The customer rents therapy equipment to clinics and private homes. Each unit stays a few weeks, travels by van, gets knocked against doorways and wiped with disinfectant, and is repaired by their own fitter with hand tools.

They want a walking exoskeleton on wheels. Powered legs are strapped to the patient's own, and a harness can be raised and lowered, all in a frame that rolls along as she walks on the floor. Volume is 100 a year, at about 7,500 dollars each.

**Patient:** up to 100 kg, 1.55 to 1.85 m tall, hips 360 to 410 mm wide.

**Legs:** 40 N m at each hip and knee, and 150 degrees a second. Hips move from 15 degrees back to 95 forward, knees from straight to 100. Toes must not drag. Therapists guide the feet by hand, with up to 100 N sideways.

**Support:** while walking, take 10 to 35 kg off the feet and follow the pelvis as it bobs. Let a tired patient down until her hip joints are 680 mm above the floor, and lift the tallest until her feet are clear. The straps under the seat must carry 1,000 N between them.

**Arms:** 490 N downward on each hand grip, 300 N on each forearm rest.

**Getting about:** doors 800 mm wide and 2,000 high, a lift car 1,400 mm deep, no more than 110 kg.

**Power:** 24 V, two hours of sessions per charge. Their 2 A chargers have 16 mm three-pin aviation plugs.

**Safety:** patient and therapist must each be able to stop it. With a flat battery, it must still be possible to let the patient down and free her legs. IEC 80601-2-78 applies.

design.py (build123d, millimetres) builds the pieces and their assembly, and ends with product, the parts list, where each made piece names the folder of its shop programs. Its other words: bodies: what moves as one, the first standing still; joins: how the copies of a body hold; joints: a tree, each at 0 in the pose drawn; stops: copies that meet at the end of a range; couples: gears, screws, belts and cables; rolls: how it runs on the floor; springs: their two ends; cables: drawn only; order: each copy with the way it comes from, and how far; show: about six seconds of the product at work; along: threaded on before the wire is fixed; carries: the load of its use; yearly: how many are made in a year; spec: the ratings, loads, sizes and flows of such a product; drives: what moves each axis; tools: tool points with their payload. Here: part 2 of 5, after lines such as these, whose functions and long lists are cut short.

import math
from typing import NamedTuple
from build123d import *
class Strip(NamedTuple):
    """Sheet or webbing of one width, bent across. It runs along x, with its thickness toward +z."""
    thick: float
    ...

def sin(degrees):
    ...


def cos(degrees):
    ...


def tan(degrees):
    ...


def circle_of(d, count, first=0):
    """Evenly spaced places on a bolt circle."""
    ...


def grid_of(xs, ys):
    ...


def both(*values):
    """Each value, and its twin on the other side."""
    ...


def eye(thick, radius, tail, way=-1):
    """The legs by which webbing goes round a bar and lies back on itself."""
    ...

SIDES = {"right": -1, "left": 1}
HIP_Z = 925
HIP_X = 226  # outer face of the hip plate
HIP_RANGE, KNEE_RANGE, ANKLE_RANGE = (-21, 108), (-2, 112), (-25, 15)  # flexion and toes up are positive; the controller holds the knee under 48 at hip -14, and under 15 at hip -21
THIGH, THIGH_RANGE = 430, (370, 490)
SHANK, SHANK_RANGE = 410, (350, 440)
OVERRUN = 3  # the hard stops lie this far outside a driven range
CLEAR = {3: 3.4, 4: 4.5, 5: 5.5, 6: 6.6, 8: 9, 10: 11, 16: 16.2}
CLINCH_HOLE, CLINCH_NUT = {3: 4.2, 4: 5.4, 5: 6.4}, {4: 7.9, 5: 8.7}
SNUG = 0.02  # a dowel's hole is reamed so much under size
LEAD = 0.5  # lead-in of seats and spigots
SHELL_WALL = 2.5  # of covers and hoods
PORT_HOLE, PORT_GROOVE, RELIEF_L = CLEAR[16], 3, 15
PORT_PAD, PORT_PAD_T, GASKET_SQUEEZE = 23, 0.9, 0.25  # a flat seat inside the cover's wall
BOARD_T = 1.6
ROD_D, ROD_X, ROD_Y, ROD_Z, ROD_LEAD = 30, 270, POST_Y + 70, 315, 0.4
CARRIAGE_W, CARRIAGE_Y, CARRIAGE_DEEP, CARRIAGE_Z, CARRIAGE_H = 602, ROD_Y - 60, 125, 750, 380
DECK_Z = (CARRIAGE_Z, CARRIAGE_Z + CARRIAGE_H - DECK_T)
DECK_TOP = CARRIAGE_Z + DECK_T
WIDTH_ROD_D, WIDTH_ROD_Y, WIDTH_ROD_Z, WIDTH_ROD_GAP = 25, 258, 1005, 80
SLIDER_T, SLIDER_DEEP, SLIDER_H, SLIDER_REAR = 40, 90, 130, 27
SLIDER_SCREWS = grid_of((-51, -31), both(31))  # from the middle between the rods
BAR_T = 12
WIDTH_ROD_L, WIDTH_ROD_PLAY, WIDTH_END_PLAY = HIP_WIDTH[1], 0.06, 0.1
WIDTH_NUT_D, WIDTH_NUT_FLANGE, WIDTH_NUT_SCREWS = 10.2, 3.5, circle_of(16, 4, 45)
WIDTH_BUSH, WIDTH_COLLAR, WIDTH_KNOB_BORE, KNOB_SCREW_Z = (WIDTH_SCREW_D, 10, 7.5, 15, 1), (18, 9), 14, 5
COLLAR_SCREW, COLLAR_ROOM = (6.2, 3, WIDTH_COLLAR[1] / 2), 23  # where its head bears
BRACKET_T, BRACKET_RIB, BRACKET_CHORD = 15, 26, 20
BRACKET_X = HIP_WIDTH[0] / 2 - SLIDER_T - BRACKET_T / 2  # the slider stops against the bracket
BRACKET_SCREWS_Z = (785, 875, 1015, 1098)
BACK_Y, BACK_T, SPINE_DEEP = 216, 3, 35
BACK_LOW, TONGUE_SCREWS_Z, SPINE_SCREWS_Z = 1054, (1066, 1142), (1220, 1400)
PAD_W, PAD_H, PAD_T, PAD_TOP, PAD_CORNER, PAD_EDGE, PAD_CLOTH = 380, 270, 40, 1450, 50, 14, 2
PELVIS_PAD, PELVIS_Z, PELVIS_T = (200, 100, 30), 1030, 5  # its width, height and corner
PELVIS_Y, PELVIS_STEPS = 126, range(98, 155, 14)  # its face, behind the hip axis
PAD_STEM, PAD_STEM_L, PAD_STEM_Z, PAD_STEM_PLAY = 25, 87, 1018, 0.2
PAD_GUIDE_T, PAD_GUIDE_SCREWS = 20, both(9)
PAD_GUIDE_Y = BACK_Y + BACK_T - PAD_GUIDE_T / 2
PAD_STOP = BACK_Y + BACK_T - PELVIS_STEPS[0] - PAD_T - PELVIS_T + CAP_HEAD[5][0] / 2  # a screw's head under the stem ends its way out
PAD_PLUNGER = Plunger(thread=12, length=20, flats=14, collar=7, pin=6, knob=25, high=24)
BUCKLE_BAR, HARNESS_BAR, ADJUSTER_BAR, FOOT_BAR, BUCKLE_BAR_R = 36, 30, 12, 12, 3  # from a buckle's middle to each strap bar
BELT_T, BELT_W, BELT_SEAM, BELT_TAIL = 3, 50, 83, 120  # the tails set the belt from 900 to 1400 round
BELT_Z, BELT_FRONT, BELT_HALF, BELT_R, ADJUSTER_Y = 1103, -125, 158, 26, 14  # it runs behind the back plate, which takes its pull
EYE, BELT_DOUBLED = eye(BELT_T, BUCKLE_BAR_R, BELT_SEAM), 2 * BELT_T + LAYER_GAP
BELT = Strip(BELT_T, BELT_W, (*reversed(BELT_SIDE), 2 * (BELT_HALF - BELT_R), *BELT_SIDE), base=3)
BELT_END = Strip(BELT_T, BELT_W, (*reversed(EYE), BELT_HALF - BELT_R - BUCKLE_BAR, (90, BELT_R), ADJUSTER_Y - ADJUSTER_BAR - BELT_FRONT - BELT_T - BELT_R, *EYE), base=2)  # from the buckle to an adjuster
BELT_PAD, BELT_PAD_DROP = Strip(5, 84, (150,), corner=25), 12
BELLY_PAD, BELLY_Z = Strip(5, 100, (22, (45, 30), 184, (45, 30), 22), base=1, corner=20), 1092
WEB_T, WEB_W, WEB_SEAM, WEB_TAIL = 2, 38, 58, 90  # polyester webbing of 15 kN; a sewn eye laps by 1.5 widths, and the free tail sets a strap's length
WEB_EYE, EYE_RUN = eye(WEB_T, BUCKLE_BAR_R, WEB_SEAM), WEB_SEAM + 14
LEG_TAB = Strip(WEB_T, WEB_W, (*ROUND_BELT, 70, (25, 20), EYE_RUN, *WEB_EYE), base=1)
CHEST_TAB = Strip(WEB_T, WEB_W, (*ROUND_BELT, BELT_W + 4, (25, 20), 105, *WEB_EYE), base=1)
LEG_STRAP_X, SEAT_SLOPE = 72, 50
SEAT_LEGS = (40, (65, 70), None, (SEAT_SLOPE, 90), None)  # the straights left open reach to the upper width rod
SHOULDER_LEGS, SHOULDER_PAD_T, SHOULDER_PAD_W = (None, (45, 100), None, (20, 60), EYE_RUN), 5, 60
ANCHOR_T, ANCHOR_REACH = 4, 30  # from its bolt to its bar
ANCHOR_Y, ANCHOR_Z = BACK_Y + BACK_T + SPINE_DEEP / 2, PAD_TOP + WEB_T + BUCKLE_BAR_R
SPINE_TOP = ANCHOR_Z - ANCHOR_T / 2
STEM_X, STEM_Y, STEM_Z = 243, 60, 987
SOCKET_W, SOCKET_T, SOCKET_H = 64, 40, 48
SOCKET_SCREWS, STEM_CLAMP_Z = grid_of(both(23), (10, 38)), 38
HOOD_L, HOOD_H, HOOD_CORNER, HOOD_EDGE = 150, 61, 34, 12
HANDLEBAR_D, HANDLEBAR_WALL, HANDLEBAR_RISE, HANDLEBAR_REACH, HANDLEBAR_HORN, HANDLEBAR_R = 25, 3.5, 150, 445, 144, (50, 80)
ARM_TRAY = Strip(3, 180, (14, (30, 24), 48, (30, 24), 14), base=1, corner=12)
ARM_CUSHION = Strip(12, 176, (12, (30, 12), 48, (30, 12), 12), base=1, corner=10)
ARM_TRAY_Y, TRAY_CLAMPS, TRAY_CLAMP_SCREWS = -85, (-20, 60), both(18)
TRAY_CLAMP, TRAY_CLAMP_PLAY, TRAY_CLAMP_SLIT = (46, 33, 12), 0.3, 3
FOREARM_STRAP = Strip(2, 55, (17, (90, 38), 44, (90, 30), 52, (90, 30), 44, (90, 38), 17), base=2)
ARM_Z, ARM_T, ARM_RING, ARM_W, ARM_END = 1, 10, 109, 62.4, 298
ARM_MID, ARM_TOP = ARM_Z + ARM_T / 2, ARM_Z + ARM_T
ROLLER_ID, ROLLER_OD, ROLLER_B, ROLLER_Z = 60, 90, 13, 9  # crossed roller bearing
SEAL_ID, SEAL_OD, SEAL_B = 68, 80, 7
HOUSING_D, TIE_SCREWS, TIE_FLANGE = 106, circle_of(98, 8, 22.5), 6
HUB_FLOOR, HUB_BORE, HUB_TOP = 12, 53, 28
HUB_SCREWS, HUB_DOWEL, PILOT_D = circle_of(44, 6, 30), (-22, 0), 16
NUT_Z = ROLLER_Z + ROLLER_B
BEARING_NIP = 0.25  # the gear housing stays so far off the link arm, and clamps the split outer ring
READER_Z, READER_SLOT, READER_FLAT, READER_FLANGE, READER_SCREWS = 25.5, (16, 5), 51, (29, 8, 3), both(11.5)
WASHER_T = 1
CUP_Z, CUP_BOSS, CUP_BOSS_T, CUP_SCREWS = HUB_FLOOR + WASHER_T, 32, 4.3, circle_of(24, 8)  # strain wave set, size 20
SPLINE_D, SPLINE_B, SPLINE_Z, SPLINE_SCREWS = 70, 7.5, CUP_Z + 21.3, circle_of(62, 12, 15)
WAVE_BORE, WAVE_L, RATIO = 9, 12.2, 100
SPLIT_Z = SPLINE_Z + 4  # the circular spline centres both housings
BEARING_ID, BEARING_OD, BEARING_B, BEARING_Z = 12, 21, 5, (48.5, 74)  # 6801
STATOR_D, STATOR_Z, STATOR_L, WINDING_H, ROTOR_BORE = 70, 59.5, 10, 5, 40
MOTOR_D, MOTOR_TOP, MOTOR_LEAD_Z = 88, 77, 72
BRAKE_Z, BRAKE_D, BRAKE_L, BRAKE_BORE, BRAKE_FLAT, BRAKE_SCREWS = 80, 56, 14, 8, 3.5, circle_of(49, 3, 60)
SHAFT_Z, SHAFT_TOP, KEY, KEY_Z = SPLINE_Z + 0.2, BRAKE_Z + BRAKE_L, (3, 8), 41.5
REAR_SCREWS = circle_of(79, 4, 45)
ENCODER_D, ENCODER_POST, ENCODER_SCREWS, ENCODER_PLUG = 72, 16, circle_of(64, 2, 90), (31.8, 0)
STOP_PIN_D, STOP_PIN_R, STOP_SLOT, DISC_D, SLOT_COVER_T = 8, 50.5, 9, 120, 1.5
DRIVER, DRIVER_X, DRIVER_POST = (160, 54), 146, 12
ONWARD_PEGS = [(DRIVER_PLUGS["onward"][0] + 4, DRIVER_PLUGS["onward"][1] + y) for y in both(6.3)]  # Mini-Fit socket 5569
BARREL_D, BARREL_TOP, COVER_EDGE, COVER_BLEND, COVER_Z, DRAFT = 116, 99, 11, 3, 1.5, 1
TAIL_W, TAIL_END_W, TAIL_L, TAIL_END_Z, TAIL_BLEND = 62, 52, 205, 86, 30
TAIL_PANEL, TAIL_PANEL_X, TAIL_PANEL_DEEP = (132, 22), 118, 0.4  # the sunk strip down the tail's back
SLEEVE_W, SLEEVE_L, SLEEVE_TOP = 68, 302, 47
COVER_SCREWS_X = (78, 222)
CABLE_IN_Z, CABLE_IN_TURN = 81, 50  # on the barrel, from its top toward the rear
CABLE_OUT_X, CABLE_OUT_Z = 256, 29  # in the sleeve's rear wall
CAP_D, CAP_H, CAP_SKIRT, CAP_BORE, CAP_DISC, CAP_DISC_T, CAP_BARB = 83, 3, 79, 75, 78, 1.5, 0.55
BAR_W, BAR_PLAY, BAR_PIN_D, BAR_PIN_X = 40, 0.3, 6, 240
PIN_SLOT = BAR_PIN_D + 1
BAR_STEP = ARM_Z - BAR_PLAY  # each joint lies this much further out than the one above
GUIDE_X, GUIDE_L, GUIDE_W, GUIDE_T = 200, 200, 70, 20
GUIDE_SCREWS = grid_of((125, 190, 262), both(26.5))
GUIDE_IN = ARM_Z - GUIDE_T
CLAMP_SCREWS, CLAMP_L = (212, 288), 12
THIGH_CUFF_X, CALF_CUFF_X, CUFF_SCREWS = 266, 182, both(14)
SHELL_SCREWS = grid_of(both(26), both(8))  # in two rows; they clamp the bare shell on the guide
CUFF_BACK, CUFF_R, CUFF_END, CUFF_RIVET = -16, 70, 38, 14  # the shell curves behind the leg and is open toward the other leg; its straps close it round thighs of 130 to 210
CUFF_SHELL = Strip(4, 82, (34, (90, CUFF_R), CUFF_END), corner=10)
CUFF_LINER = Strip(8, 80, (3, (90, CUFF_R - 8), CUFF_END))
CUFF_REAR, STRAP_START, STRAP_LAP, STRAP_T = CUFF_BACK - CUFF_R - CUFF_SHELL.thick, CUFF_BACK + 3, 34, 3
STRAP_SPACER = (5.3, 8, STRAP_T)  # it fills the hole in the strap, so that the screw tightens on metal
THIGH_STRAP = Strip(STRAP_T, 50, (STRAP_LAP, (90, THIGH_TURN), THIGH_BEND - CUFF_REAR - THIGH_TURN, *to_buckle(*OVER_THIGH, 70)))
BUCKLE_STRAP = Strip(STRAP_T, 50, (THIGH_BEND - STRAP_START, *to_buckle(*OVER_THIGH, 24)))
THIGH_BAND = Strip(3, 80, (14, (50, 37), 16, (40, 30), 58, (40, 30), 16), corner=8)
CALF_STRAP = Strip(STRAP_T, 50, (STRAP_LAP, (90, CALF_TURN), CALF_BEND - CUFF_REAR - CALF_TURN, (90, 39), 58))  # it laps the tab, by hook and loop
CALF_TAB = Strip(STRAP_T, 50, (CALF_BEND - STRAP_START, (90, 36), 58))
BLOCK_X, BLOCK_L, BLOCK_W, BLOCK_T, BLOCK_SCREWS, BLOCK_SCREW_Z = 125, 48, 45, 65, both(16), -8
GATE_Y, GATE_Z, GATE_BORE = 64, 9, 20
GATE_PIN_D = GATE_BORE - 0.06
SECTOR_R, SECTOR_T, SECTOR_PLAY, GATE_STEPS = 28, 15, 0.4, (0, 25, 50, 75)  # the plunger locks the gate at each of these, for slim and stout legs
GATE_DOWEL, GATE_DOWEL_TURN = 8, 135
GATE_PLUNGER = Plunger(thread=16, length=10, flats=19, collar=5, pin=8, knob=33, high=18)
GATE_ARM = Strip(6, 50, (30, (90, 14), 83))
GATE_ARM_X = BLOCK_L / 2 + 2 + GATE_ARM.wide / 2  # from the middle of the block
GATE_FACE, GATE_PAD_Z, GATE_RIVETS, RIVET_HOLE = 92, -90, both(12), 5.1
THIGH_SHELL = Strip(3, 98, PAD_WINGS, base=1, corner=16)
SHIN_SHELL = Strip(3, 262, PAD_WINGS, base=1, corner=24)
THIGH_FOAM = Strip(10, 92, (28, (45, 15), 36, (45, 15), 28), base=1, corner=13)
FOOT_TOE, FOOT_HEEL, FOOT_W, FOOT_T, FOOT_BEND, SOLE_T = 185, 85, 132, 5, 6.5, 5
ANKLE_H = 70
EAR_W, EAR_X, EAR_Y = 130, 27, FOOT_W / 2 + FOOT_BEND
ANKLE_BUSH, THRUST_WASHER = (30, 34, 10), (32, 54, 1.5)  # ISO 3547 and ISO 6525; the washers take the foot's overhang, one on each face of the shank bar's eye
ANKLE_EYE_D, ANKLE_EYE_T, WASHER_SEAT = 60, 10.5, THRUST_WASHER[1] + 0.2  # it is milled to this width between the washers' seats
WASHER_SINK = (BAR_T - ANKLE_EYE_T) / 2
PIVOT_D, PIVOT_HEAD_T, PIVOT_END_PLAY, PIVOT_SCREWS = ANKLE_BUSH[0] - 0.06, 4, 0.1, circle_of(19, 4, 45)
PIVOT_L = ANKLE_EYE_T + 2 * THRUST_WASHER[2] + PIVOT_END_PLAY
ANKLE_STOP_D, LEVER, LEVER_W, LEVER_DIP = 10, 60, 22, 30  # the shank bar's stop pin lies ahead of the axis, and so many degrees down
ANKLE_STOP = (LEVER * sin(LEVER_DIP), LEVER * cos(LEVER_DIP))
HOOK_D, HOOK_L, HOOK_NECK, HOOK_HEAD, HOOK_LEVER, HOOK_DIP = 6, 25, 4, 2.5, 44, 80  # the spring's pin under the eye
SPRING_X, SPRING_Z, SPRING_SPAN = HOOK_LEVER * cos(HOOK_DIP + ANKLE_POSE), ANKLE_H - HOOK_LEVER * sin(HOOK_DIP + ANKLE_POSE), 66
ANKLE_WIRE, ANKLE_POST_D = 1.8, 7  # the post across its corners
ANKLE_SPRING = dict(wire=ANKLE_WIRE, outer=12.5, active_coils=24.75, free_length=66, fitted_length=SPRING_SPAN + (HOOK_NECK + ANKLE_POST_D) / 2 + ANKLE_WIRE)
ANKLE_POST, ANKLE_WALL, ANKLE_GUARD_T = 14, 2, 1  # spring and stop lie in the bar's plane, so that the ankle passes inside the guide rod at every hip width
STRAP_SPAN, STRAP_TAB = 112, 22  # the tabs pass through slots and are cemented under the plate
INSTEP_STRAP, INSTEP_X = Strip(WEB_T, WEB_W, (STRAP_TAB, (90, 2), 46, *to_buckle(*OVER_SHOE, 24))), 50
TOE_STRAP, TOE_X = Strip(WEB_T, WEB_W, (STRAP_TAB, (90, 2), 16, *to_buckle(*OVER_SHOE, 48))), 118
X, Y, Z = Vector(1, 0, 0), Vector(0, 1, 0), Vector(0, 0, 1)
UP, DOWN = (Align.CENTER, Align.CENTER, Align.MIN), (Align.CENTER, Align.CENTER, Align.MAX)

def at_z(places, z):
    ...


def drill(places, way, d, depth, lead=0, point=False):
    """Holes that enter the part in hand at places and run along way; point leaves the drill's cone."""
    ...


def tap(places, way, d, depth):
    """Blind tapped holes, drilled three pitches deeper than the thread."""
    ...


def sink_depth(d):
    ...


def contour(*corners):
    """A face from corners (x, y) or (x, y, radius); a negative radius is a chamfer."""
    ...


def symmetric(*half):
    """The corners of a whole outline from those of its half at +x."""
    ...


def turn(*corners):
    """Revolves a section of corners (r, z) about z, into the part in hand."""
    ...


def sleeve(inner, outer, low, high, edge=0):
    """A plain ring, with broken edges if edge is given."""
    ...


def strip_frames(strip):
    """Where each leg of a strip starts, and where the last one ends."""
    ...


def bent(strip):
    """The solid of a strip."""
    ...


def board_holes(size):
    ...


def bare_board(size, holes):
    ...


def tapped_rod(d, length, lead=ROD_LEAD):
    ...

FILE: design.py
def make_pelvis_bracket():
    # Carries the width rods, the backrest and the harness, and ribs the front plate; the origin lies between the rods
    rear, front, mid = CARRIAGE_Y - WIDTH_ROD_Y, BACK_Y + BACK_T - WIDTH_ROD_Y, BRACKET_T / 2
    low, top, peak = (z - WIDTH_ROD_Z for z in (DECK_TOP, DECK_Z[1], SPINE_TOP))
    over, under, notch = BELT_Z + BELT.wide / 2 + 3 - WIDTH_ROD_Z, BELT_Z - BELT.wide / 2 - 3 - WIDTH_ROD_Z, front + BELT.thick + 0.5
    rib, chin = rear - BRACKET_RIB, -WIDTH_ROD_GAP / 2 - 15
    knee = chin + front - rib  # the lower chord runs down to the rib at 45 degrees
    sill = knee + BRACKET_CHORD / cos(45)
    with BuildPart() as bracket:
        extrude(contour((rear, low), (rear, top), (front + SPINE_DEEP, top + 15, 50), (front + SPINE_DEEP, peak, 3), (front, peak, 2),
                        (front, over), (notch, over, 2), (notch, under, 2), (front, under), (front, chin, 20), (rib, knee, 40), (rib, low, 8)), BRACKET_T, dir=Z)
        extrude(contour((rib, sill, 8), (rib, top - BRACKET_CHORD, 8), (WIDTH_ROD_D, top - BRACKET_CHORD, 8), (WIDTH_ROD_D, sill + rib - WIDTH_ROD_D, 8)), BRACKET_T, dir=Z, mode=Mode.SUBTRACT)
        drill([(0, y, BRACKET_T) for y in both(WIDTH_ROD_GAP / 2)], -Z, WIDTH_ROD_D, BRACKET_T, LEAD)
        drill([(0, 0, BRACKET_T)], -Z, WIDTH_BUSH[1], BRACKET_T)
        drill([(front, y, mid) for y in both(WIDTH_ROD_GAP / 2)], X, 6, -front)  # set screws
        tap([(rear, z - WIDTH_ROD_Z, mid) for z in BRACKET_SCREWS_Z], -X, 8, 17)
        tap([(front, z - WIDTH_ROD_Z, mid) for z in TONGUE_SCREWS_Z], X, 5, 15)
        tap([(front, PAD_STEM_Z + z - WIDTH_ROD_Z, mid) for z in PAD_GUIDE_SCREWS], X, 6, 17)
        drill([(front, z - WIDTH_ROD_Z, mid) for z in SPINE_SCREWS_Z], X, CLEAR[5], SPINE_DEEP)
        tap([(ANCHOR_Y - WIDTH_ROD_Y, peak, mid)], -Y, 8, 23)
    return bracket.part


def make_width_rod():
    return tapped_rod(WIDTH_ROD_D - WIDTH_ROD_PLAY, WIDTH_ROD_L)


def make_back_plate():
    """The origin lies behind the middle of the pad."""
    mid = PAD_TOP - PAD_H / 2
    half, high, tongue = PAD_W / 2 - 1, PAD_H / 2 - 1, BRACKET_X + BRACKET_T / 2
    with BuildPart() as plate:
        extrude(contour(*symmetric((tongue, BACK_LOW - mid, 6), (tongue, TONGUE_SCREWS_Z[1] - mid, 20), (half, 10 - high, 40), (half, high, PAD_CORNER))), BACK_T, dir=Z)
        for heights, d in ((TONGUE_SCREWS_Z, CLEAR[5]), (SPINE_SCREWS_Z, CLINCH_HOLE[5])):
            drill([(x, z - mid, 0) for x, z in grid_of(both(BRACKET_X), heights)], Z, d, BACK_T)
    return plate.part


BACK_PAD = (PAD_W, PAD_H, PAD_CORNER)


def cushion(size, inset):
    width, height, corner = size
    with BuildPart() as pad:
        with BuildSketch():
            RectangleRounded(width - 2 * inset, height - 2 * inset, corner - inset)
        extrude(amount=PAD_T - inset)
        fillet(pad.edges().group_by(Axis.Z)[-1], PAD_EDGE - inset)
    return pad.part


def cushion_cloth(size):
    with BuildPart() as cloth:
        add(cushion(size, 0))
        add(cushion(size, PAD_CLOTH), mode=Mode.SUBTRACT)
    return cloth.part


def make_back_foam():
    return cushion(BACK_PAD, PAD_CLOTH)


def make_back_cloth():
    return cushion_cloth(BACK_PAD)


def make_pelvis_foam():
    return cushion(PELVIS_PAD, PAD_CLOTH)


def make_pelvis_cloth():
    return cushion_cloth(PELVIS_PAD)


def make_pelvis_plate():
    with BuildPart() as plate:
        with BuildSketch():
            RectangleRounded(*PELVIS_PAD)
            offset(amount=-1)
        extrude(amount=PELVIS_T)
    return plate.part


def make_pad_stem():
    """It runs rearward along z, with a hole for each depth of the pelvis."""
    with BuildPart() as stem:
        with BuildSketch():
            RectangleRounded(PAD_STEM, PAD_STEM, 2)
        extrude(amount=PAD_STEM_L)
        drill([(0, -PAD_STEM / 2, PAD_GUIDE_Y - face - PAD_T - PELVIS_T) for face in PELVIS_STEPS], Y, PAD_PLUNGER.pin + 0.1, PAD_STEM)
        tap([(0, -PAD_STEM / 2, PAD_STOP)], Y, 5, 12)
    return stem.part


PAD_GUIDE_LOW = PAD_STEM / 2 + 0.5 + PAD_PLUNGER.length


def make_pad_guide():
    """The origin lies on the stem's axis."""
    end, way = BRACKET_X + BRACKET_T / 2, PAD_STEM + 2 * PAD_STEM_PLAY
    with BuildPart() as guide:
        with BuildSketch():
            add(contour(*symmetric((18, -PAD_GUIDE_LOW, 6), (40, -16, 20), (end, -16, 3), (end, 16, 3), (40, 16, 20), (24, 26, 10))))
            RectangleRounded(way, way, 2, mode=Mode.SUBTRACT)
        extrude(amount=PAD_GUIDE_T)
        drill(at_z(grid_of(both(BRACKET_X), PAD_GUIDE_SCREWS), 0), Z, CLEAR[6], PAD_GUIDE_T)
        drill([(0, -PAD_GUIDE_LOW, PAD_GUIDE_T / 2)], Y, PAD_PLUNGER.thread, PAD_GUIDE_LOW)
    return guide.part


# ---- Harness

# Each side has two straps, buckled to tabs on the belt: one from the top of the spine over the shoulder and down to the belt, the other from the belt under the seat, and round the upper width rod.
# The frames lie in the middle plane, where a strap's first straight starts.

def past_buckle(tab, start):
    """Where the strap on the other bar of a tab's buckle starts."""
    frames = strip_frames(tab)
    return start * frames[2 * tab.base].inverse() * frames[-1 - len(WEB_EYE)] * Pos(2 * HARNESS_BAR, 0, 0)


def set_strap(start, legs, end, last):
    """A strap from its buckle to a place, and on by the legs in last; its two open straights are worked out."""
    frames = strip_frames(Strip(WEB_T, WEB_W, tuple(leg or 0 for leg in legs)))
    a, b = [(frame * Pos(X)).position - frame.position for leg, frame in zip(legs, frames) if leg is None]
    gap = (start.inverse() * Pos(end)).position - frames[-1].position + frames[0].position
    lengths = [gap.cross(b).Y / a.cross(b).Y, a.cross(gap).Y / a.cross(b).Y]
    return Strip(WEB_T, WEB_W, (*reversed(eye(WEB_T, BUCKLE_BAR_R, WEB_TAIL)), *[leg or lengths.pop(0) for leg in legs], *last), base=2)


TAB_Y = BELT_FRONT + BELT_T - BELT_DOUBLED - WEB_T
LEG_TAB_AT = Plane((0, TAB_Y, BELT_Z + BELT_W / 2), x_dir=-Z, z_dir=Y).location
CHEST_TAB_AT = Plane((0, TAB_Y, BELT_Z - BELT_W / 2), x_dir=Z, z_dir=Y).location
LEG_STRAP_AT, SHOULDER_STRAP_AT = past_buckle(LEG_TAB, LEG_TAB_AT), past_buckle(CHEST_TAB, CHEST_TAB_AT)
ON_ROD = Vector(0, WIDTH_ROD_Y, WIDTH_ROD_Z + WIDTH_ROD_GAP / 2) + Vector(0, sin(SEAT_SLOPE), -cos(SEAT_SLOPE)) * (WIDTH_ROD_D / 2 + WEB_T)
LEG_STRAP = set_strap(LEG_STRAP_AT, SEAT_LEGS, ON_ROD, eye(WEB_T, WIDTH_ROD_D / 2, 50, way=1))
SHOULDER_STRAP = set_strap(SHOULDER_STRAP_AT, SHOULDER_LEGS, Vector(0, ANCHOR_Y - ANCHOR_REACH, PAD_TOP + WEB_T), WEB_EYE)
SHOULDER_PAD = Strip(SHOULDER_PAD_T, SHOULDER_PAD_W, (55, (SHOULDER_LEGS[1][0], SHOULDER_LEGS[1][1] - SHOULDER_PAD_T), 80), corner=15)


def make_waist_belt():
    return bent(BELT)


def make_belt_end():
    return bent(BELT_END)


def make_belt_pad():
    return bent(BELT_PAD)


def make_belly_pad():
    return bent(BELLY_PAD)


def make_leg_tab():
    return bent(LEG_TAB)


def make_chest_tab():
    return bent(CHEST_TAB)


def make_leg_strap():
    return bent(LEG_STRAP)


def make_shoulder_strap():
    return bent(SHOULDER_STRAP)


def make_shoulder_pad():
    return bent(SHOULDER_PAD)


# ---- Hip arm

def make_slider():
    """The origin lies between the rods."""
    with BuildPart() as slider:
        with BuildSketch(Plane.XZ):
            with Locations((SLIDER_REAR - SLIDER_DEEP / 2, SLIDER_T / 2)):
                RectangleRounded(SLIDER_DEEP, SLIDER_T, 2)
        extrude(amount=SLIDER_H / 2, both=True)
        for z, way in ((SLIDER_T, -Z), (0, Z)):
            drill([(0, y, z) for y in both(WIDTH_ROD_GAP / 2)], way, WIDTH_ROD_D, SLIDER_T, LEAD)
        drill([(0, 0, 0)], Z, WIDTH_NUT_D + 0.3, SLIDER_T)
        drill([(0, 0, 0)], Z, COLLAR_ROOM, WIDTH_COLLAR[1] + 2)  # room for the lead screw's collar
        tap(at_z(WIDTH_NUT_SCREWS, SLIDER_T), -Z, 3, 8)
        tap(at_z(SLIDER_SCREWS, SLIDER_T), -Z, 8, 20)
        for side in (-1, 1):  # the knob goes in the lower one, so that one slider serves both sides
            drill([(0, side * SLIDER_H / 2, SLIDER_T / 2)], -side * Y, 8, (SLIDER_H - WIDTH_ROD_GAP) / 2)
    return slider.part


def arc_slot(radius, first, last, width, pin):
    """A slot that stops a pin at two angles; it is closed, and too narrow for a finger."""
    slack = math.degrees((width - pin) / 2 / radius)
    with BuildSketch() as slot:
        with BuildLine(mode=Mode.PRIVATE) as swing:
            CenterArc((0, 0), radius, first + slack, last - first - 2 * slack)
        SlotArc(swing.edge(), width)
    return slot.sketch


def output_flange():
    """Pilot, dowel and screw holes by which a link takes a drive's hub."""
    drill([(0, 0, BAR_T)], -Z, PILOT_D, BAR_T, LEAD)
    drill([(*HUB_DOWEL, BAR_T)], -Z, 5, BAR_T)
    drill(at_z(HUB_SCREWS, 0), Z, CLEAR[6], BAR_T)


HIP_PLATE_SLIDER = [(HIP_Z - WIDTH_ROD_Z - v, -WIDTH_ROD_Y - u) for u, v in SLIDER_SCREWS]
HIP_PLATE_SOCKET = [(HIP_Z - STEM_Z - v, u - STEM_Y) for u, v in SOCKET_SCREWS]
HIP_PLATE_STEM, HIP_PLATE_CLAMP = [(HIP_Z - STEM_Z - z, -STEM_Y) for z in (SOCKET_H / 2, STEM_CLAMP_Z)]


def make_hip_plate():
    """About the hip axis, x down and y forward; turned over, it serves the other side."""
    top, rear = HIP_Z - STEM_Z - HOOD_H, 20 - WIDTH_ROD_Y
    with BuildPart() as plate:
        with BuildSketch():
            Circle(DISC_D / 2)
            add(contour((0, 0), (-45, 8), (top, -20, 25), (top, rear, 6), (-36, rear, 6), (-36, -110, 60), (5, -45)))
            add(arc_slot(STOP_PIN_R, HIP_RANGE[0] - OVERRUN, HIP_RANGE[1] + OVERRUN, STOP_SLOT, STOP_PIN_D), mode=Mode.SUBTRACT)
        extrude(amount=BAR_T)
        output_flange()
        drill(at_z(HIP_PLATE_SLIDER, 0), Z, CLEAR[8], BAR_T)
        drill(at_z([*HIP_PLATE_SOCKET, HIP_PLATE_STEM], 0), Z, CLEAR[6], BAR_T)
        drill([(*HIP_PLATE_CLAMP, 0)], Z, 8, BAR_T)  # a set screw takes the play out of the handlebar's stem
    return plate.part


def make_slot_cover():
    with BuildPart() as cover:  # shuts the stop's slot on the patient's side of hip and knee
        Cylinder(DISC_D / 2 - 1, SLOT_COVER_T, align=UP)
        drill(at_z(HUB_SCREWS, 0), Z, CLEAR[6], SLOT_COVER_T)
    return cover.part


SOCKET_IN = HIP_X - STEM_X  # the face on the hip plate, from the stem's axis
HOOD_SCREWS = both(23)


def make_handle_socket():
    # The stem runs along z, and x points outward
    with BuildPart() as socket:
        with BuildSketch():
            with Locations((SOCKET_IN + SOCKET_T / 2, 0)):
                RectangleRounded(SOCKET_T, SOCKET_W, 2)
        extrude(amount=SOCKET_H)
        drill([(0, 0, SOCKET_H)], -Z, HANDLEBAR_D + 0.2, SOCKET_H, LEAD)
        tap([(SOCKET_IN, u, v) for u, v in SOCKET_SCREWS], X, 6, 15)
        drill([(SOCKET_IN, 0, SOCKET_H / 2)], X, CLEAR[6], -SOCKET_IN)
        drill([(0, 0, SOCKET_H / 2)], X, 6, SOCKET_T)
        drill([(SOCKET_IN, 0, STEM_CLAMP_Z)], X, CLEAR[8], -SOCKET_IN)
        tap([(SOCKET_IN + SOCKET_T, y, SOCKET_H / 2) for y in HOOD_SCREWS], -X, 4, 10)
    return socket.part


def hood_body(inset):
    with BuildPart() as body:
        with BuildSketch(Plane.YZ.offset(SOCKET_IN)):
            add(contour(*symmetric((HOOD_L / 2 - inset, 0), (HOOD_L / 2 - inset, HOOD_H - inset, HOOD_CORNER - inset))))
        extrude(amount=SOCKET_T + SHELL_WALL - inset)
        fillet([e for e in body.edges().group_by(Axis.X)[-1] if e.center().Z > 1], HOOD_EDGE - inset)
    return body.part


def make_hip_hood():
    with BuildPart() as hood:
        add(hood_body(0))
        add(hood_body(SHELL_WALL), mode=Mode.SUBTRACT)
        drill([(0, 0, HOOD_H)], -Z, HANDLEBAR_D + 1, HOOD_EDGE)
        drill([(SOCKET_IN + SOCKET_T, y, SOCKET_H / 2) for y in HOOD_SCREWS], X, CLEAR[4], SHELL_WALL)
    return hood.part


def handlebar_path(start=None, longer=0):
    """The middle line from the stem's foot, or from a place on the level run, up to the horn's end."""
    stem, horn = HANDLEBAR_R
    with BuildLine(Plane.YZ) as path:
        if start is None:
            start = -stem
            Line((0, 0), (0, HANDLEBAR_RISE - stem))
            RadiusArc((0, HANDLEBAR_RISE - stem), (start, HANDLEBAR_RISE), -stem)
        Line((start, HANDLEBAR_RISE), (horn - HANDLEBAR_REACH, HANDLEBAR_RISE))
        RadiusArc((horn - HANDLEBAR_REACH, HANDLEBAR_RISE), (-HANDLEBAR_REACH, HANDLEBAR_RISE + horn), horn)
        Line((-HANDLEBAR_REACH, HANDLEBAR_RISE + horn), (-HANDLEBAR_REACH, HANDLEBAR_RISE + HANDLEBAR_HORN + longer))
    return path.wire()


def make_handlebar():
    with BuildPart() as bar:
        with BuildSketch():
            Circle(HANDLEBAR_D / 2)
            Circle(HANDLEBAR_D / 2 - HANDLEBAR_WALL, mode=Mode.SUBTRACT)
        sweep(path=handlebar_path())
        drill([(-HANDLEBAR_D, 0, SOCKET_H / 2)], X, 6.2, 2 * HANDLEBAR_D)
    return bar.part


def make_arm_tray():
    with BuildPart() as tray:
        add(bent(ARM_TRAY))
        drill(at_z(grid_of(TRAY_CLAMP_SCREWS, TRAY_CLAMPS), 0), Z, CLINCH_HOLE[5], ARM_TRAY.thick)
    return tray.part


def make_tray_clamp():
    """A slit collar; one of the tray's screws draws it shut on the handlebar, which needs no holes for it."""
    width, height, thick = TRAY_CLAMP
    with BuildPart() as clamp:
        Box(*TRAY_CLAMP)
        fillet(clamp.edges().filter_by(Axis.Z), 2)
        drill([(0, 0, thick / 2)], -Z, HANDLEBAR_D + TRAY_CLAMP_PLAY, thick, LEAD)
        Box(width, TRAY_CLAMP_SLIT, thick, align=(Align.MIN, Align.CENTER, Align.CENTER), mode=Mode.SUBTRACT)
        drill([(x, height / 2, 0) for x in TRAY_CLAMP_SCREWS], -Y, CLEAR[5], height)
    return clamp.part


def make_arm_cushion():
    return bent(ARM_CUSHION)


def make_forearm_strap():
    with BuildPart() as strap:
        add(bent(FOREARM_STRAP))
        drill([(x, 0, 0) for x in TRAY_CLAMP_SCREWS], Z, CLEAR[5], FOREARM_STRAP.thick)
    return strap.part


# ---- Drive module of hip and knee

ARM_WINDOWS, ARM_WINDOW = (132, 198), (56, 28)  # the guide covers them
DRIVER_SCREWS = [(DRIVER_X + x, y) for x, y in board_holes(DRIVER)]


def make_link_arm():
    """The lower link's backbone; its ring clamps the output bearing and holds the seal."""
    with BuildPart() as arm:
        with BuildSketch(Plane.XY.offset(ARM_Z)) as outline:
            Circle(ARM_RING / 2)
            Rectangle(ARM_END, ARM_W, align=(Align.MIN, Align.CENTER))
            fillet([v for v in outline.vertices() if 0 < v.X < ARM_RING / 2], 10)
            fillet(outline.vertices().group_by(Axis.X)[-1], 12)
            with Locations(*grid_of(ARM_WINDOWS, [0])):
                RectangleRounded(*ARM_WINDOW, 8, mode=Mode.SUBTRACT)
        extrude(amount=ARM_T)
        drill([(0, 0, ARM_TOP)], -Z, ROLLER_OD, ARM_TOP - ROLLER_Z, 0.3)
        drill([(0, 0, ROLLER_Z)], -Z, SEAL_OD, ARM_T, LEAD)
        drill(at_z(TIE_SCREWS, ARM_Z), Z, 4, ARM_T)
        drill(at_z(DRIVER_SCREWS, ARM_Z), Z, 3, ARM_T)
        drill(at_z(GUIDE_SCREWS, ARM_Z), Z, CLEAR[5], ARM_T)
        drill([(STOP_PIN_R, 0, ARM_Z)], Z, STOP_PIN_D - SNUG, ARM_T)
        drill([(BAR_PIN_X, 0, ARM_Z)], Z, BAR_PIN_D - SNUG, ARM_T)
        for side in (-1, 1):
            tap([(x, side * ARM_W / 2, ARM_MID) for x in COVER_SCREWS_X], -side * Y, 3, 6.5)
    return arm.part


GEAR_LOW = ARM_TOP + BEARING_NIP
GEAR_HOUSING = [(ROLLER_OD / 2, GEAR_LOW, -0.3), (HOUSING_D / 2, GEAR_LOW, -LEAD), (HOUSING_D / 2, SPLIT_Z, -LEAD), (SPLINE_D / 2, SPLIT_Z, -LEAD), (SPLINE_D / 2, SPLINE_Z),
                (27, SPLINE_Z, -LEAD), (27, HUB_TOP + 1, -LEAD), (SEAL_OD / 2, HUB_TOP + 1), (SEAL_OD / 2, NUT_Z), (ROLLER_OD / 2, NUT_Z)]


def make_gear_housing():
    with BuildPart() as housing:
        turn(*GEAR_HOUSING)
        drill(at_z(TIE_SCREWS, SPLIT_Z), -Z, CLEAR[4], SPLIT_Z)
        drill(at_z(SPLINE_SCREWS, SPLINE_Z), -Z, 3, SPLINE_Z - HUB_TOP)
        seat = Plane.YZ.offset(READER_FLAT) * Pos(0, READER_Z)  # the output encoder's read head
        with Locations(seat):
            Box(HOUSING_D, READER_FLANGE[1] + 2, 5, align=UP, mode=Mode.SUBTRACT)
        with BuildSketch(seat):
            SlotOverall(*READER_SLOT)
        extrude(amount=SEAL_OD / 2 - 2 - READER_FLAT, mode=Mode.SUBTRACT)
        tap([(READER_FLAT, y, READER_Z) for y in READER_SCREWS], -X, 3, 6.5)
    return housing.part


FRONT_WALL = (BEARING_Z[0] - 1, BEARING_Z[0] + BEARING_B)
STATOR_SEAT = STATOR_D + 0.06  # bonded
MOTOR_HOUSING = [(SPLINE_D / 2, SPLIT_Z, -LEAD), (HOUSING_D / 2, SPLIT_Z, -LEAD), (HOUSING_D / 2, SPLIT_Z + TIE_FLANGE, -LEAD), (MOTOR_D / 2, SPLIT_Z + TIE_FLANGE),
                 (MOTOR_D / 2, MOTOR_TOP, -LEAD), (STATOR_SEAT / 2, MOTOR_TOP, -LEAD), (STATOR_SEAT / 2, STATOR_Z), (33.6, STATOR_Z), (33.6, FRONT_WALL[1]),
                 (BEARING_OD / 2, FRONT_WALL[1], -LEAD), (BEARING_OD / 2, BEARING_Z[0]), (9, BEARING_Z[0]), (9, FRONT_WALL[0]), (SPLINE_D / 2, FRONT_WALL[0])]


def make_motor_housing():
    with BuildPart() as housing:
        turn(*MOTOR_HOUSING)
        drill(at_z(TIE_SCREWS, SPLIT_Z), Z, CLEAR[4], TIE_FLANGE)
        tap(at_z(REAR_SCREWS, MOTOR_TOP), -Z, 3, 7)
        drill([(MOTOR_D / 2, 0, MOTOR_LEAD_Z)], -X, 5.5, 12)  # motor leads
    return housing.part


REAR_SEAT = BEARING_Z[1] + BEARING_B + 0.2  # end play, for the shaft to grow warm
REAR_PLATE = [(BEARING_OD / 2, BEARING_Z[1], -LEAD), (14, BEARING_Z[1], -0.3), (14, MOTOR_TOP - 1.5), (STATOR_D / 2, MOTOR_TOP - 1.5, -0.3), (STATOR_D / 2, MOTOR_TOP),
              (MOTOR_D / 2, MOTOR_TOP, -LEAD), (MOTOR_D / 2, BRAKE_Z, -LEAD), (9, BRAKE_Z), (9, REAR_SEAT), (BEARING_OD / 2, REAR_SEAT)]


def make_rear_plate():
    with BuildPart() as plate:
        turn(*REAR_PLATE)
        drill(at_z(REAR_SCREWS, BRAKE_Z), -Z, CLEAR[3], 6)
        drill(at_z(BRAKE_SCREWS + ENCODER_SCREWS, BRAKE_Z), -Z, 3, 6)
    return plate.part


OUTPUT_HUB = [((PILOT_D - SNUG) / 2, 0, -LEAD), (SEAL_ID / 2, 0, -1), (SEAL_ID / 2, ROLLER_Z), (ROLLER_ID / 2, ROLLER_Z), (ROLLER_ID / 2, HUB_TOP, -0.7),
              (HUB_BORE / 2, HUB_TOP, -0.3), (HUB_BORE / 2, HUB_FLOOR), ((PILOT_D - SNUG) / 2, HUB_FLOOR, -LEAD)]


def make_output_hub():
    with BuildPart() as hub:  # M60 x 1 above the bearing seat
        turn(*OUTPUT_HUB)
        drill(at_z(HUB_SCREWS, 0), Z, 6, HUB_FLOOR)
        drill(at_z(CUP_SCREWS, 0), Z, 5, HUB_FLOOR)
        drill([(*HUB_DOWEL, 0)], Z, 5 - SNUG, HUB_FLOOR)
    return hub.part


RING_NUT = [(ROLLER_ID / 2, NUT_Z), (SEAL_ID / 2, NUT_Z, -0.3), (SEAL_ID / 2, HUB_TOP, -0.3), (ROLLER_ID / 2, HUB_TOP)]
NUT_SLOT = (4, 1.5)


def make_ring_nut():
    with BuildPart() as nut:
        turn(*RING_NUT)
        with Locations((0, 0, HUB_TOP)):  # slots for the key
            Box(2 * SEAL_ID, *NUT_SLOT, align=DOWN, mode=Mode.SUBTRACT)
            Box(2 * SEAL_ID, *NUT_SLOT, rotation=(0, 0, 90), align=DOWN, mode=Mode.SUBTRACT)
    return nut.part


def make_cup_washer():
    with BuildPart() as washer:
        Cylinder(CUP_BOSS / 2, WASHER_T, align=UP)
        drill([(0, 0, 0)], Z, PILOT_D + 0.3, WASHER_T)
        drill(at_z(CUP_SCREWS, 0), Z, CLEAR[5], WASHER_T)
    return washer.part


ROTOR_Z, ROTOR_TOP, MAGNET = STATOR_Z - 2, STATOR_Z + STATOR_L + 2, (6, 2.5)
ROTOR_SHAFT = [(0, SHAFT_Z), (WAVE_BORE / 2 - 0.005, SHAFT_Z, -LEAD), (WAVE_BORE / 2 - 0.005, SPLINE_Z + WAVE_L), (BEARING_ID / 2, SPLINE_Z + WAVE_L, -0.3), (BEARING_ID / 2, FRONT_WALL[1]),
               (7.2, FRONT_WALL[1]), (7.2, ROTOR_Z - 2), (21.5, ROTOR_Z - 2, -0.3), (21.5, ROTOR_Z), (ROTOR_BORE / 2 - 0.02, ROTOR_Z), (ROTOR_BORE / 2 - 0.02, ROTOR_TOP, -LEAD),
               (7.2, ROTOR_TOP), (7.2, BEARING_Z[1]), (BEARING_ID / 2, BEARING_Z[1]), (BEARING_ID / 2, BRAKE_Z - 0.5, -0.3), (BRAKE_BORE / 2 - 0.015, BRAKE_Z - 0.5),
               (BRAKE_BORE / 2 - 0.015, SHAFT_TOP, -0.2), (0, SHAFT_TOP)]
KEY_SEAT, FLAT_Z, ROTOR_HOLES = 2.7, BRAKE_Z + 0.5, circle_of(27, 6)


def make_rotor_shaft():
    with BuildPart() as shaft:
        turn(*ROTOR_SHAFT)
        tap([(0, 0, SHAFT_Z)], Z, 3, 7)
        drill([(0, 0, SHAFT_TOP)], -Z, MAGNET[0] + 0.05, MAGNET[1])
        drill(at_z(ROTOR_HOLES, ROTOR_TOP), -Z, 8, ROTOR_TOP - FRONT_WALL[1])  # for lightness
        with BuildSketch(Plane((0, KEY_SEAT, KEY_Z), x_dir=Z, z_dir=Y)):
            SlotOverall(KEY[1], KEY[0])
        extrude(amount=KEY[0], mode=Mode.SUBTRACT)
        with Locations((0, BRAKE_FLAT, FLAT_Z)):  # drives the brake's disc
            Box(BRAKE_BORE, 2, BRAKE_L, align=(Align.CENTER, Align.MIN, Align.MIN), mode=Mode.SUBTRACT)
    return shaft.part


def make_encoder_board():
    with BuildPart() as board:
        Cylinder(ENCODER_D / 2, BOARD_T, align=UP)
        drill(at_z(ENCODER_SCREWS, 0), Z, 3.2, BOARD_T)
    return board.part


def make_driver_board():
    with BuildPart() as board:
        add(bare_board(DRIVER, board_holes(DRIVER)))
        drill(at_z(ONWARD_PEGS, 0), Z, 3, BOARD_T)
    return board.part

# ---- Covers of hip and knee

def over_tail(inset):
    """What is cut from the side view, so that the tail's back falls away from the barrel."""
    top = BARREL_TOP - inset
    with BuildSketch(Plane.XZ) as side:
        with BuildLine():
            crown = TangentArc((CAP_D / 2 + 2, top), (TAIL_L + 5, TAIL_END_Z - inset), tangent=(1, 0))
            Polyline(crown @ 1, (TAIL_L + 5, top + 5), (CAP_D / 2 + 2, top + 5), crown @ 0)
        make_face()
    return side.sketch


def cover_body(inset):
    """Barrel, tail and sleeve as one solid, smaller all round by inset."""
    top = BARREL_TOP - inset
    with BuildPart() as drive:
        with BuildSketch(Plane.XY.offset(COVER_Z)) as plan:
            Circle(BARREL_D / 2 - inset)
            add(contour((0, inset - TAIL_W / 2), (TAIL_L - inset, inset - TAIL_END_W / 2, 18 - inset), (TAIL_L - inset, TAIL_END_W / 2 - inset, 18 - inset), (0, TAIL_W / 2 - inset)))
            fillet([v for v in plan.vertices() if 0 < v.X < BARREL_D / 2], TAIL_BLEND + inset)
        extrude(amount=top - COVER_Z, taper=DRAFT)
        extrude(over_tail(inset), BARREL_D, both=True, mode=Mode.SUBTRACT)
        rim = [e for e in drive.edges() if min(v.Z for v in e.vertices()) > SLEEVE_TOP and not (e.geom_type == GeomType.LINE and abs(e.center().Y) < 1)]
        fillet(rim, COVER_EDGE - inset)
    with BuildPart() as body:
        extrude(Plane.XY.offset(COVER_Z) * contour((0, inset - SLEEVE_W / 2), (SLEEVE_L - inset, inset - SLEEVE_W / 2, 13 - inset), (SLEEVE_L - inset, SLEEVE_W / 2 - inset, 13 - inset), (0, SLEEVE_W / 2 - inset)),
                SLEEVE_TOP - inset - COVER_Z, dir=Z, taper=DRAFT)
        fillet([e for e in body.edges().group_by(Axis.Z)[-1] if e.center().X > 1], 9 - inset)
        add(drive.part)
        fillet([e for e in body.edges(Select.NEW) if e.center().Z > COVER_Z + 1], COVER_BLEND + inset)
    return body.part


def cover_outside():
    with BuildPart() as panel:
        with BuildSketch(Plane.XY.offset(BARREL_TOP)):
            with Locations((TAIL_PANEL_X, 0)):
                RectangleRounded(*TAIL_PANEL, 8)
        extrude(amount=TAIL_END_Z - BARREL_TOP, taper=3 * DRAFT)
        extrude(over_tail(TAIL_PANEL_DEEP), BARREL_D, both=True, mode=Mode.INTERSECT)
    with BuildPart() as outside:
        add(cover_body(0))
        add(panel.part, mode=Mode.SUBTRACT)
    return outside.part


def cover_hollow():
    """The room inside the cover, with the opening for its cap."""
    with BuildPart() as hollow:
        add(cover_body(SHELL_WALL))
        for port, out in cable_ports(-1) + cable_ports(1):  # flat seats for the sockets
            with BuildSketch(Plane(port - Z * PORT_PAD / 2 + out * PORT_PAD / 2 * tan(DRAFT), x_dir=out, z_dir=Z)):
                Rectangle(SHELL_WALL + 2 * PORT_PAD_T, PORT_PAD)
            extrude(amount=PORT_PAD + SHELL_WALL, taper=-DRAFT, mode=Mode.SUBTRACT)
        with Locations((0, 0, BARREL_TOP)):
            Cylinder(CAP_SKIRT / 2 + 0.2, 2 * SHELL_WALL, align=DOWN)
    return hollow.part


def drawn_in(z):
    """How far the draft has taken the cover's wall in at a height."""
    return (z - COVER_Z) * tan(DRAFT)


def cable_ports(s):
    """Where the cables pass the middle of the wall, into the barrel and out of the sleeve, and the way out; the rear lies at s times y."""
    radial = Vector(-cos(CABLE_IN_TURN), s * sin(CABLE_IN_TURN), 0)
    walls = (Z * CABLE_IN_Z, radial, BARREL_D / 2), (Vector(CABLE_OUT_X, 0, CABLE_OUT_Z), s * Y, SLEEVE_W / 2)
    return [(middle + out * (half - drawn_in(middle.Z) - SHELL_WALL / 2), out) for middle, out, half in walls]


def joint_cover(s):
    """Both legs' covers come from one mould; the cable holes are drilled on the side that faces the rear."""
    with BuildPart() as cover:
        add(cover_outside())
        add(cover_hollow(), mode=Mode.SUBTRACT)
        for port, out in cable_ports(s):
            drill([port + out * SHELL_WALL], -out, PORT_HOLE, 2 * SHELL_WALL)
        drill([(x, -SLEEVE_W / 2, ARM_MID) for x in COVER_SCREWS_X], Y, CLEAR[3], SLEEVE_W)
    return cover.part


def make_right_joint_cover():
    return joint_cover(SIDES["right"])


def make_left_joint_cover():
    return joint_cover(SIDES["left"])


def make_cap_ring():
    catch, low = -SHELL_WALL - 0.1, -SHELL_WALL - 2.5
    with BuildPart() as ring:  # it snaps into the cover, once the cable has been laid round the brake through its opening
        turn((CAP_BORE / 2, low), (CAP_SKIRT / 2 - LEAD, low), (CAP_SKIRT / 2 + CAP_BARB, catch), (CAP_SKIRT / 2, catch), (CAP_SKIRT / 2, 0), (CAP_D / 2, 0), (CAP_D / 2, CAP_H, 1.5),
             (CAP_DISC / 2 + 0.2, CAP_H), (CAP_DISC / 2 + 0.2, CAP_H - CAP_DISC_T), (CAP_BORE / 2, CAP_H - CAP_DISC_T))
    return ring.part


def make_cap_disc():
    with BuildPart() as disc:
        Cylinder(CAP_DISC / 2, CAP_DISC_T, align=UP)
    return disc.part


# ---- Length setting, cuffs and pads

CHANNEL = (BAR_W + 2 * BAR_PLAY, BAR_T + 2 * BAR_PLAY)
BAR_MID = BAR_STEP - BAR_T / 2


def make_guide():
    """In the module's coordinates; holes in both walls let it serve either leg."""
    with BuildPart() as guide:
        with Locations((GUIDE_X, 0, ARM_Z)):
            Box(GUIDE_L, GUIDE_W, GUIDE_T, align=DOWN)
            fillet(guide.edges().filter_by(Axis.X), 1)
            Box(GUIDE_L, *CHANNEL, align=DOWN, mode=Mode.SUBTRACT)
        tap(at_z(GUIDE_SCREWS, ARM_Z), -Z, 5, 11.5)
        drill([(cuff + x, 0, GUIDE_IN) for cuff in (THIGH_CUFF_X, CALF_CUFF_X) for x in CUFF_SCREWS], Z, 5, GUIDE_T)
        drill([(cuff + x, y, GUIDE_IN) for cuff in (THIGH_CUFF_X, CALF_CUFF_X) for x, y in SHELL_SCREWS], Z, 4, GUIDE_T)
        drill([(x, -GUIDE_W / 2, BAR_MID) for x in CLAMP_SCREWS], Y, 8, GUIDE_W)
        drill([(BLOCK_X + x, -GUIDE_W / 2, BLOCK_SCREW_Z) for x in BLOCK_SCREWS], Y, 6, GUIDE_W)
    return guide.part


def bar_length(lengths):
    """At its longest setting a bar still fills half of the guide."""
    return lengths[1] - GUIDE_X


def bar_slot(lengths):
    """Middle and overall length of the slot whose ends meet the pin in the link arm."""
    return BAR_PIN_X - sum(lengths) / 2, lengths[1] - lengths[0] + BAR_PIN_D


def bar_marks(lengths):
    """A sight hole for every 10 mm of length, read at the guide's end."""
    return [(GUIDE_X + GUIDE_L / 2 - length, 12) for length in range(lengths[0], lengths[1] + 1, 10)]


def setting_slot(lengths):
    middle, length = bar_slot(lengths)
    with BuildSketch() as slot:
        with Locations((middle, 0)):
            RectangleRounded(length, PIN_SLOT, BAR_PIN_D / 2)
    extrude(slot.sketch, BAR_T, dir=Z, mode=Mode.SUBTRACT)
    drill(at_z(bar_marks(lengths), 0), Z, 3, BAR_T)


def make_thigh_bar():
    """About the knee axis, x down and y forward; turned over, it serves the other side."""
    with BuildPart() as bar:
        with BuildSketch() as outline:
            Circle(DISC_D / 2)
            Rectangle(bar_length(THIGH_RANGE), BAR_W, align=(Align.MAX, Align.CENTER))
            fillet([v for v in outline.vertices() if -DISC_D / 2 < v.X < 0], 15)
            fillet(outline.vertices().group_by(Axis.X)[0], 5)
            add(arc_slot(STOP_PIN_R, -KNEE_RANGE[1] - OVERRUN, OVERRUN - KNEE_RANGE[0], STOP_SLOT, STOP_PIN_D), mode=Mode.SUBTRACT)
        extrude(amount=BAR_T)
        output_flange()
        setting_slot(THIGH_RANGE)
    return bar.part


HOOK_WAY = Vector(sin(HOOK_DIP), cos(HOOK_DIP), 0)
HOOK_MOUTH, HOOK_DEEP = HOOK_WAY * ANKLE_EYE_D / 2 + Z * BAR_T / 2, ANKLE_EYE_D / 2 + HOOK_L - HOOK_HEAD - HOOK_LEVER


def make_shank_bar():
    """About the ankle axis, x down and y forward; its toe carries the stop pin. Turned over, it serves the other side."""
    with BuildPart() as bar:
        with BuildSketch() as outline:
            Circle(ANKLE_EYE_D / 2)
            Rectangle(bar_length(SHANK_RANGE), BAR_W, align=(Align.MAX, Align.CENTER))
            SlotCenterPoint(Vector(ANKLE_STOP) / 2, ANKLE_STOP, LEVER_W)
            fillet([v for edge in outline.edges().filter_by(GeomType.LINE) for v in edge.vertices() if Vector(v).length < LEVER], 6)
            fillet(outline.vertices().group_by(Axis.X)[0], 5)
        extrude(amount=BAR_T)
        for z, way in ((0, Z), (BAR_T, -Z)):
            drill([(0, 0, z)], way, WASHER_SEAT, WASHER_SINK)
            drill([Z * z + way * WASHER_SINK], way, ANKLE_BUSH[1], ANKLE_EYE_T, 0.3)
        drill([(*ANKLE_STOP, 0)], Z, ANKLE_STOP_D - SNUG, BAR_T)
        drill([HOOK_MOUTH], -HOOK_WAY, HOOK_D, HOOK_DEEP, point=True)
        setting_slot(SHANK_RANGE)
    return bar.part


def make_cuff_shell():
    middle = CUFF_BACK + CUFF_SHELL.legs[0] / 2  # of the guide
    with BuildPart() as shell:
        add(bent(CUFF_SHELL))
        drill([(middle, y, 0) for y in CUFF_SCREWS], Z, CLEAR[5], CUFF_SHELL.thick)
        drill([(middle + x, y, CUFF_SHELL.thick) for y, x in SHELL_SCREWS], -Z, CLEAR[4], CUFF_SHELL.thick, sink_depth(4))
        drill([(strip_frames(CUFF_SHELL)[-1] * Pos(-CUFF_RIVET, y, 0)).position for y in CUFF_SCREWS], -X, RIVET_HOLE, CUFF_SHELL.thick)
    return shell.part


def make_cuff_liner():
    return bent(CUFF_LINER)


def cuff_strap(strip, holes, d=CLEAR[5]):
    """Its holes lie so far from its start."""
    with BuildPart() as strap:
        add(bent(strip))
        drill([(holes - strip.legs[0] / 2, y, 0) for y in CUFF_SCREWS], Z, d, strip.thick)
    return strap.part


def make_thigh_strap():
    return cuff_strap(THIGH_STRAP, STRAP_LAP - CUFF_RIVET)


def make_buckle_strap():
    return cuff_strap(BUCKLE_STRAP, -STRAP_START, STRAP_SPACER[1])


def make_calf_strap():
    return cuff_strap(CALF_STRAP, STRAP_LAP - CUFF_RIVET)


def make_calf_tab():
    return cuff_strap(CALF_TAB, -STRAP_START, STRAP_SPACER[1])


def make_thigh_band():
    """The padded tongue under the buckle."""
    return bent(THIGH_BAND)


BLOCK_BACK, BRIDGE_Z = GUIDE_W / 2 - GATE_Y, SECTOR_R + 1  # from the gate's axis
BLOCK_FRONT, BLOCK_OUT, BLOCK_SINK = BLOCK_BACK + BLOCK_W, BRIDGE_Z + GATE_PLUNGER.length, 22


def make_pad_block():
    """A fork round the index sector, with the plunger in its bridge; the gate's axis is x."""
    with BuildPart() as block:
        with Locations((0, BLOCK_BACK + BLOCK_W / 2, BLOCK_OUT)):
            Box(BLOCK_L, BLOCK_W, BLOCK_T, align=DOWN)
        fillet(block.edges().filter_by(Axis.X), 2)
        with Locations((0, 0, BRIDGE_Z)):
            Box(SECTOR_T + SECTOR_PLAY, 2 * BLOCK_W, BLOCK_T, align=DOWN, mode=Mode.SUBTRACT)
        for way in (X, -X):
            drill([-way * BLOCK_L / 2], way, GATE_BORE, BLOCK_L / 2, LEAD)
        drill([(0, 0, BRIDGE_Z)], Z, GATE_PLUNGER.thread, GATE_PLUNGER.length)
        screws = [(x, BLOCK_FRONT, BLOCK_SCREW_Z - GATE_Z) for x in BLOCK_SCREWS]
        drill(screws, -Y, CLEAR[6], BLOCK_W)
        drill(screws, -Y, 11, BLOCK_SINK)
    return block.part


LOCK_HOLE, LOCK_DEEP = GATE_PLUNGER.pin + 0.1, 7.5


def make_index_sector():
    """x is forward and y outward. Its lobe meets the guide when the gate is shut, and the block's bridge when it is wide open."""
    with BuildPart() as sector:
        with BuildSketch():
            Circle(SECTOR_R)
            add(contour((BLOCK_BACK, -8, 1), (BLOCK_BACK, -22, 3), (-15, -30, 6), (21, -30, 3), (37, -BLOCK_FRONT, 1), (0, -BLOCK_FRONT), (0, -8)))
        extrude(amount=SECTOR_T / 2, both=True)
        drill([(0, 0, SECTOR_T / 2)], -Z, GATE_BORE, SECTOR_T, LEAD)
        for step in GATE_STEPS:
            out = Vector(sin(step), cos(step), 0)
            drill([out * BRIDGE_Z], -out, LOCK_HOLE, LOCK_DEEP + BRIDGE_Z - SECTOR_R, point=True)
        out = Vector(cos(GATE_DOWEL_TURN), sin(GATE_DOWEL_TURN), 0)
        drill([out * BRIDGE_Z], -out, GATE_DOWEL - SNUG, 3 * SECTOR_R)
    return sector.part


GATE_PIN_L = BLOCK_L / 2 + GATE_ARM_X + GATE_ARM.wide / 2


def make_gate_pin():
    with BuildPart() as pin:
        add(sleeve(0, GATE_PIN_D, -BLOCK_L / 2, GATE_PIN_L - BLOCK_L / 2, ROD_LEAD))
        drill([(GATE_PIN_D / 2, 0, 0)], -X, GATE_DOWEL - SNUG, GATE_PIN_D)
    return pin.part


GATE_ARM_Y = GATE_FACE - GATE_ARM.legs[1][1] - GATE_ARM.legs[0] / 2  # the middle of the leg that is welded to the pin
GATE_ARM_Z = GATE_Z - GATE_PIN_D / 2


def make_gate_arm():
    with BuildPart() as arm:
        add(bent(GATE_ARM))
        drill([(GATE_FACE - GATE_ARM_Y, y, GATE_ARM_Z - GATE_PAD_Z) for y in GATE_RIVETS], X, RIVET_HOLE, GATE_ARM.thick)
    return arm.part


def pad_shell(strip):
    with BuildPart() as shell:
        add(bent(strip))
        drill([(0, y, 0) for y in GATE_RIVETS], Z, RIVET_HOLE, strip.thick)
    return shell.part


def make_thigh_shell():
    return pad_shell(THIGH_SHELL)


def make_shin_shell():
    return pad_shell(SHIN_SHELL)


def make_thigh_foam():
    return bent(THIGH_FOAM)


# ---- Foot

ANKLE_POSTS = [(SPRING_X + x, SPRING_Z) for x in (-SPRING_SPAN, 80)]
STRAP_SLOTS = grid_of((INSTEP_X, TOE_X), both(STRAP_SPAN / 2 - FOOT_T / 2))


def footprint():
    return contour((-FOOT_HEEL, -FOOT_W / 2, 36), (FOOT_TOE, -FOOT_W / 2, 56), (FOOT_TOE, FOOT_W / 2, 56), (-FOOT_HEEL, FOOT_W / 2, 36))


def spring_pod(inset):
    """The outline round the ankle's pivot, stop and spring, in x and z."""
    rear, front, low, high = ANKLE_POSTS[0][0] - 12, EAR_X + EAR_W / 2, SPRING_Z - 12.5, ANKLE_H + 36
    with BuildSketch() as pod:
        add(contour((rear, low, 10), (front, low, 10), (front, SPRING_Z + 24, 20), (LEVER + 12, ANKLE_H + 16, 20), (-22, high, 28), (rear, SPRING_Z + 14, 20)))
        if inset:
            offset(amount=-inset)
    return pod.sketch


def ear():
    """The foot plate's upright, in x and z; the slot's ends are the ankle's stops."""
    foot = FOOT_T + FOOT_BEND
    with BuildSketch() as face:
        add(spring_pod(0))
        with Locations((EAR_X, foot)):
            Rectangle(EAR_W, SPRING_Z - foot, align=(Align.CENTER, Align.MIN))
        add(Pos(0, ANKLE_H) * arc_slot(LEVER, -LEVER_DIP - ANKLE_RANGE[1], -LEVER_DIP - ANKLE_RANGE[0], ANKLE_STOP_D + 1, ANKLE_STOP_D), mode=Mode.SUBTRACT)
    return face.sketch


def foot_tread():
    with BuildSketch() as face:
        add(footprint())
        with Locations(*STRAP_SLOTS):
            RectangleRounded(INSTEP_STRAP.wide + 3, FOOT_T, 1, mode=Mode.SUBTRACT)
    return face.sketch


def make_left_foot_plate():
    with BuildPart() as plate:
        extrude(foot_tread(), FOOT_T, dir=Z)
        with BuildSketch(Plane.XZ.offset(-FOOT_W / 2)):
            with Locations((EAR_X, 0)):
                Rectangle(EAR_W, FOOT_T, align=(Align.CENTER, Align.MIN))
        revolve(axis=Axis((0, FOOT_W / 2, FOOT_T + FOOT_BEND), X), revolution_arc=90)
        extrude(Plane.XZ.offset(-EAR_Y) * ear(), FOOT_T, dir=Y)
        drill([(x, EAR_Y + FOOT_T, ANKLE_H + z) for x, z in PIVOT_SCREWS], -Y, CLEAR[5], FOOT_T, sink_depth(5))
        drill([(x, EAR_Y, z) for x, z in ANKLE_POSTS], Y, 4, FOOT_T)
    return plate.part


def make_right_foot_plate():
    with BuildPart() as plate:
        add(mirror(make_left_foot_plate(), Plane.XZ, mode=Mode.PRIVATE))
    return plate.part


ANKLE_PIVOT = [(0, 0), (THRUST_WASHER[1] / 2, 0, -1), (THRUST_WASHER[1] / 2, PIVOT_HEAD_T, -0.3), (PIVOT_D / 2, PIVOT_HEAD_T), (PIVOT_D / 2, PIVOT_HEAD_T + PIVOT_L, -LEAD), (0, PIVOT_HEAD_T + PIVOT_L)]


def make_ankle_pivot():
    """Screwed hard to the ear; the ear and its head make a fork round the shank bar."""
    with BuildPart() as pivot:
        turn(*ANKLE_PIVOT)
        drill(at_z(PIVOT_SCREWS, 0), Z, 5, PIVOT_HEAD_T + PIVOT_L)
    return pivot.part


def make_ankle_guard():
    with BuildPart() as guard:  # shuts the stop's slot from outside; turned over, it serves the other foot
        extrude(spring_pod(0.5), ANKLE_GUARD_T / 2, both=True)
        drill([(0, ANKLE_H, -ANKLE_GUARD_T / 2)], Z, THRUST_WASHER[0], ANKLE_GUARD_T)
    return guard.part


def make_sole():
    with BuildPart() as sole:
        with BuildSketch():
            add(footprint())
            with Locations(*grid_of((INSTEP_X, TOE_X), both(STRAP_SPAN / 2 - STRAP_TAB / 2 - 2))):  # room for the straps' tabs
                RectangleRounded(INSTEP_STRAP.wide + 3, STRAP_TAB + 6, 1, mode=Mode.SUBTRACT)
        extrude(amount=SOLE_T)
    return sole.part


def make_ankle_spring():
    """The coils as a plain tube, and crossed eyes at its ends; its length runs from the middle of one eye's wire to the other's."""
    outer, length = ANKLE_SPRING["outer"], ANKLE_SPRING["fitted_length"]
    loop = outer - ANKLE_WIRE
    with BuildPart() as spring:
        add(sleeve(loop - ANKLE_WIRE, outer, loop - ANKLE_WIRE, length - loop + ANKLE_WIRE))
        with Locations(Pos(0, 0, loop / 2), Pos(0, 0, length - loop / 2) * Rot(0, 0, 90)):
            Torus(loop / 2, ANKLE_WIRE / 2, rotation=(90, 0, 0))
        Cylinder(outer, length, align=UP, mode=Mode.INTERSECT)
    return spring.part
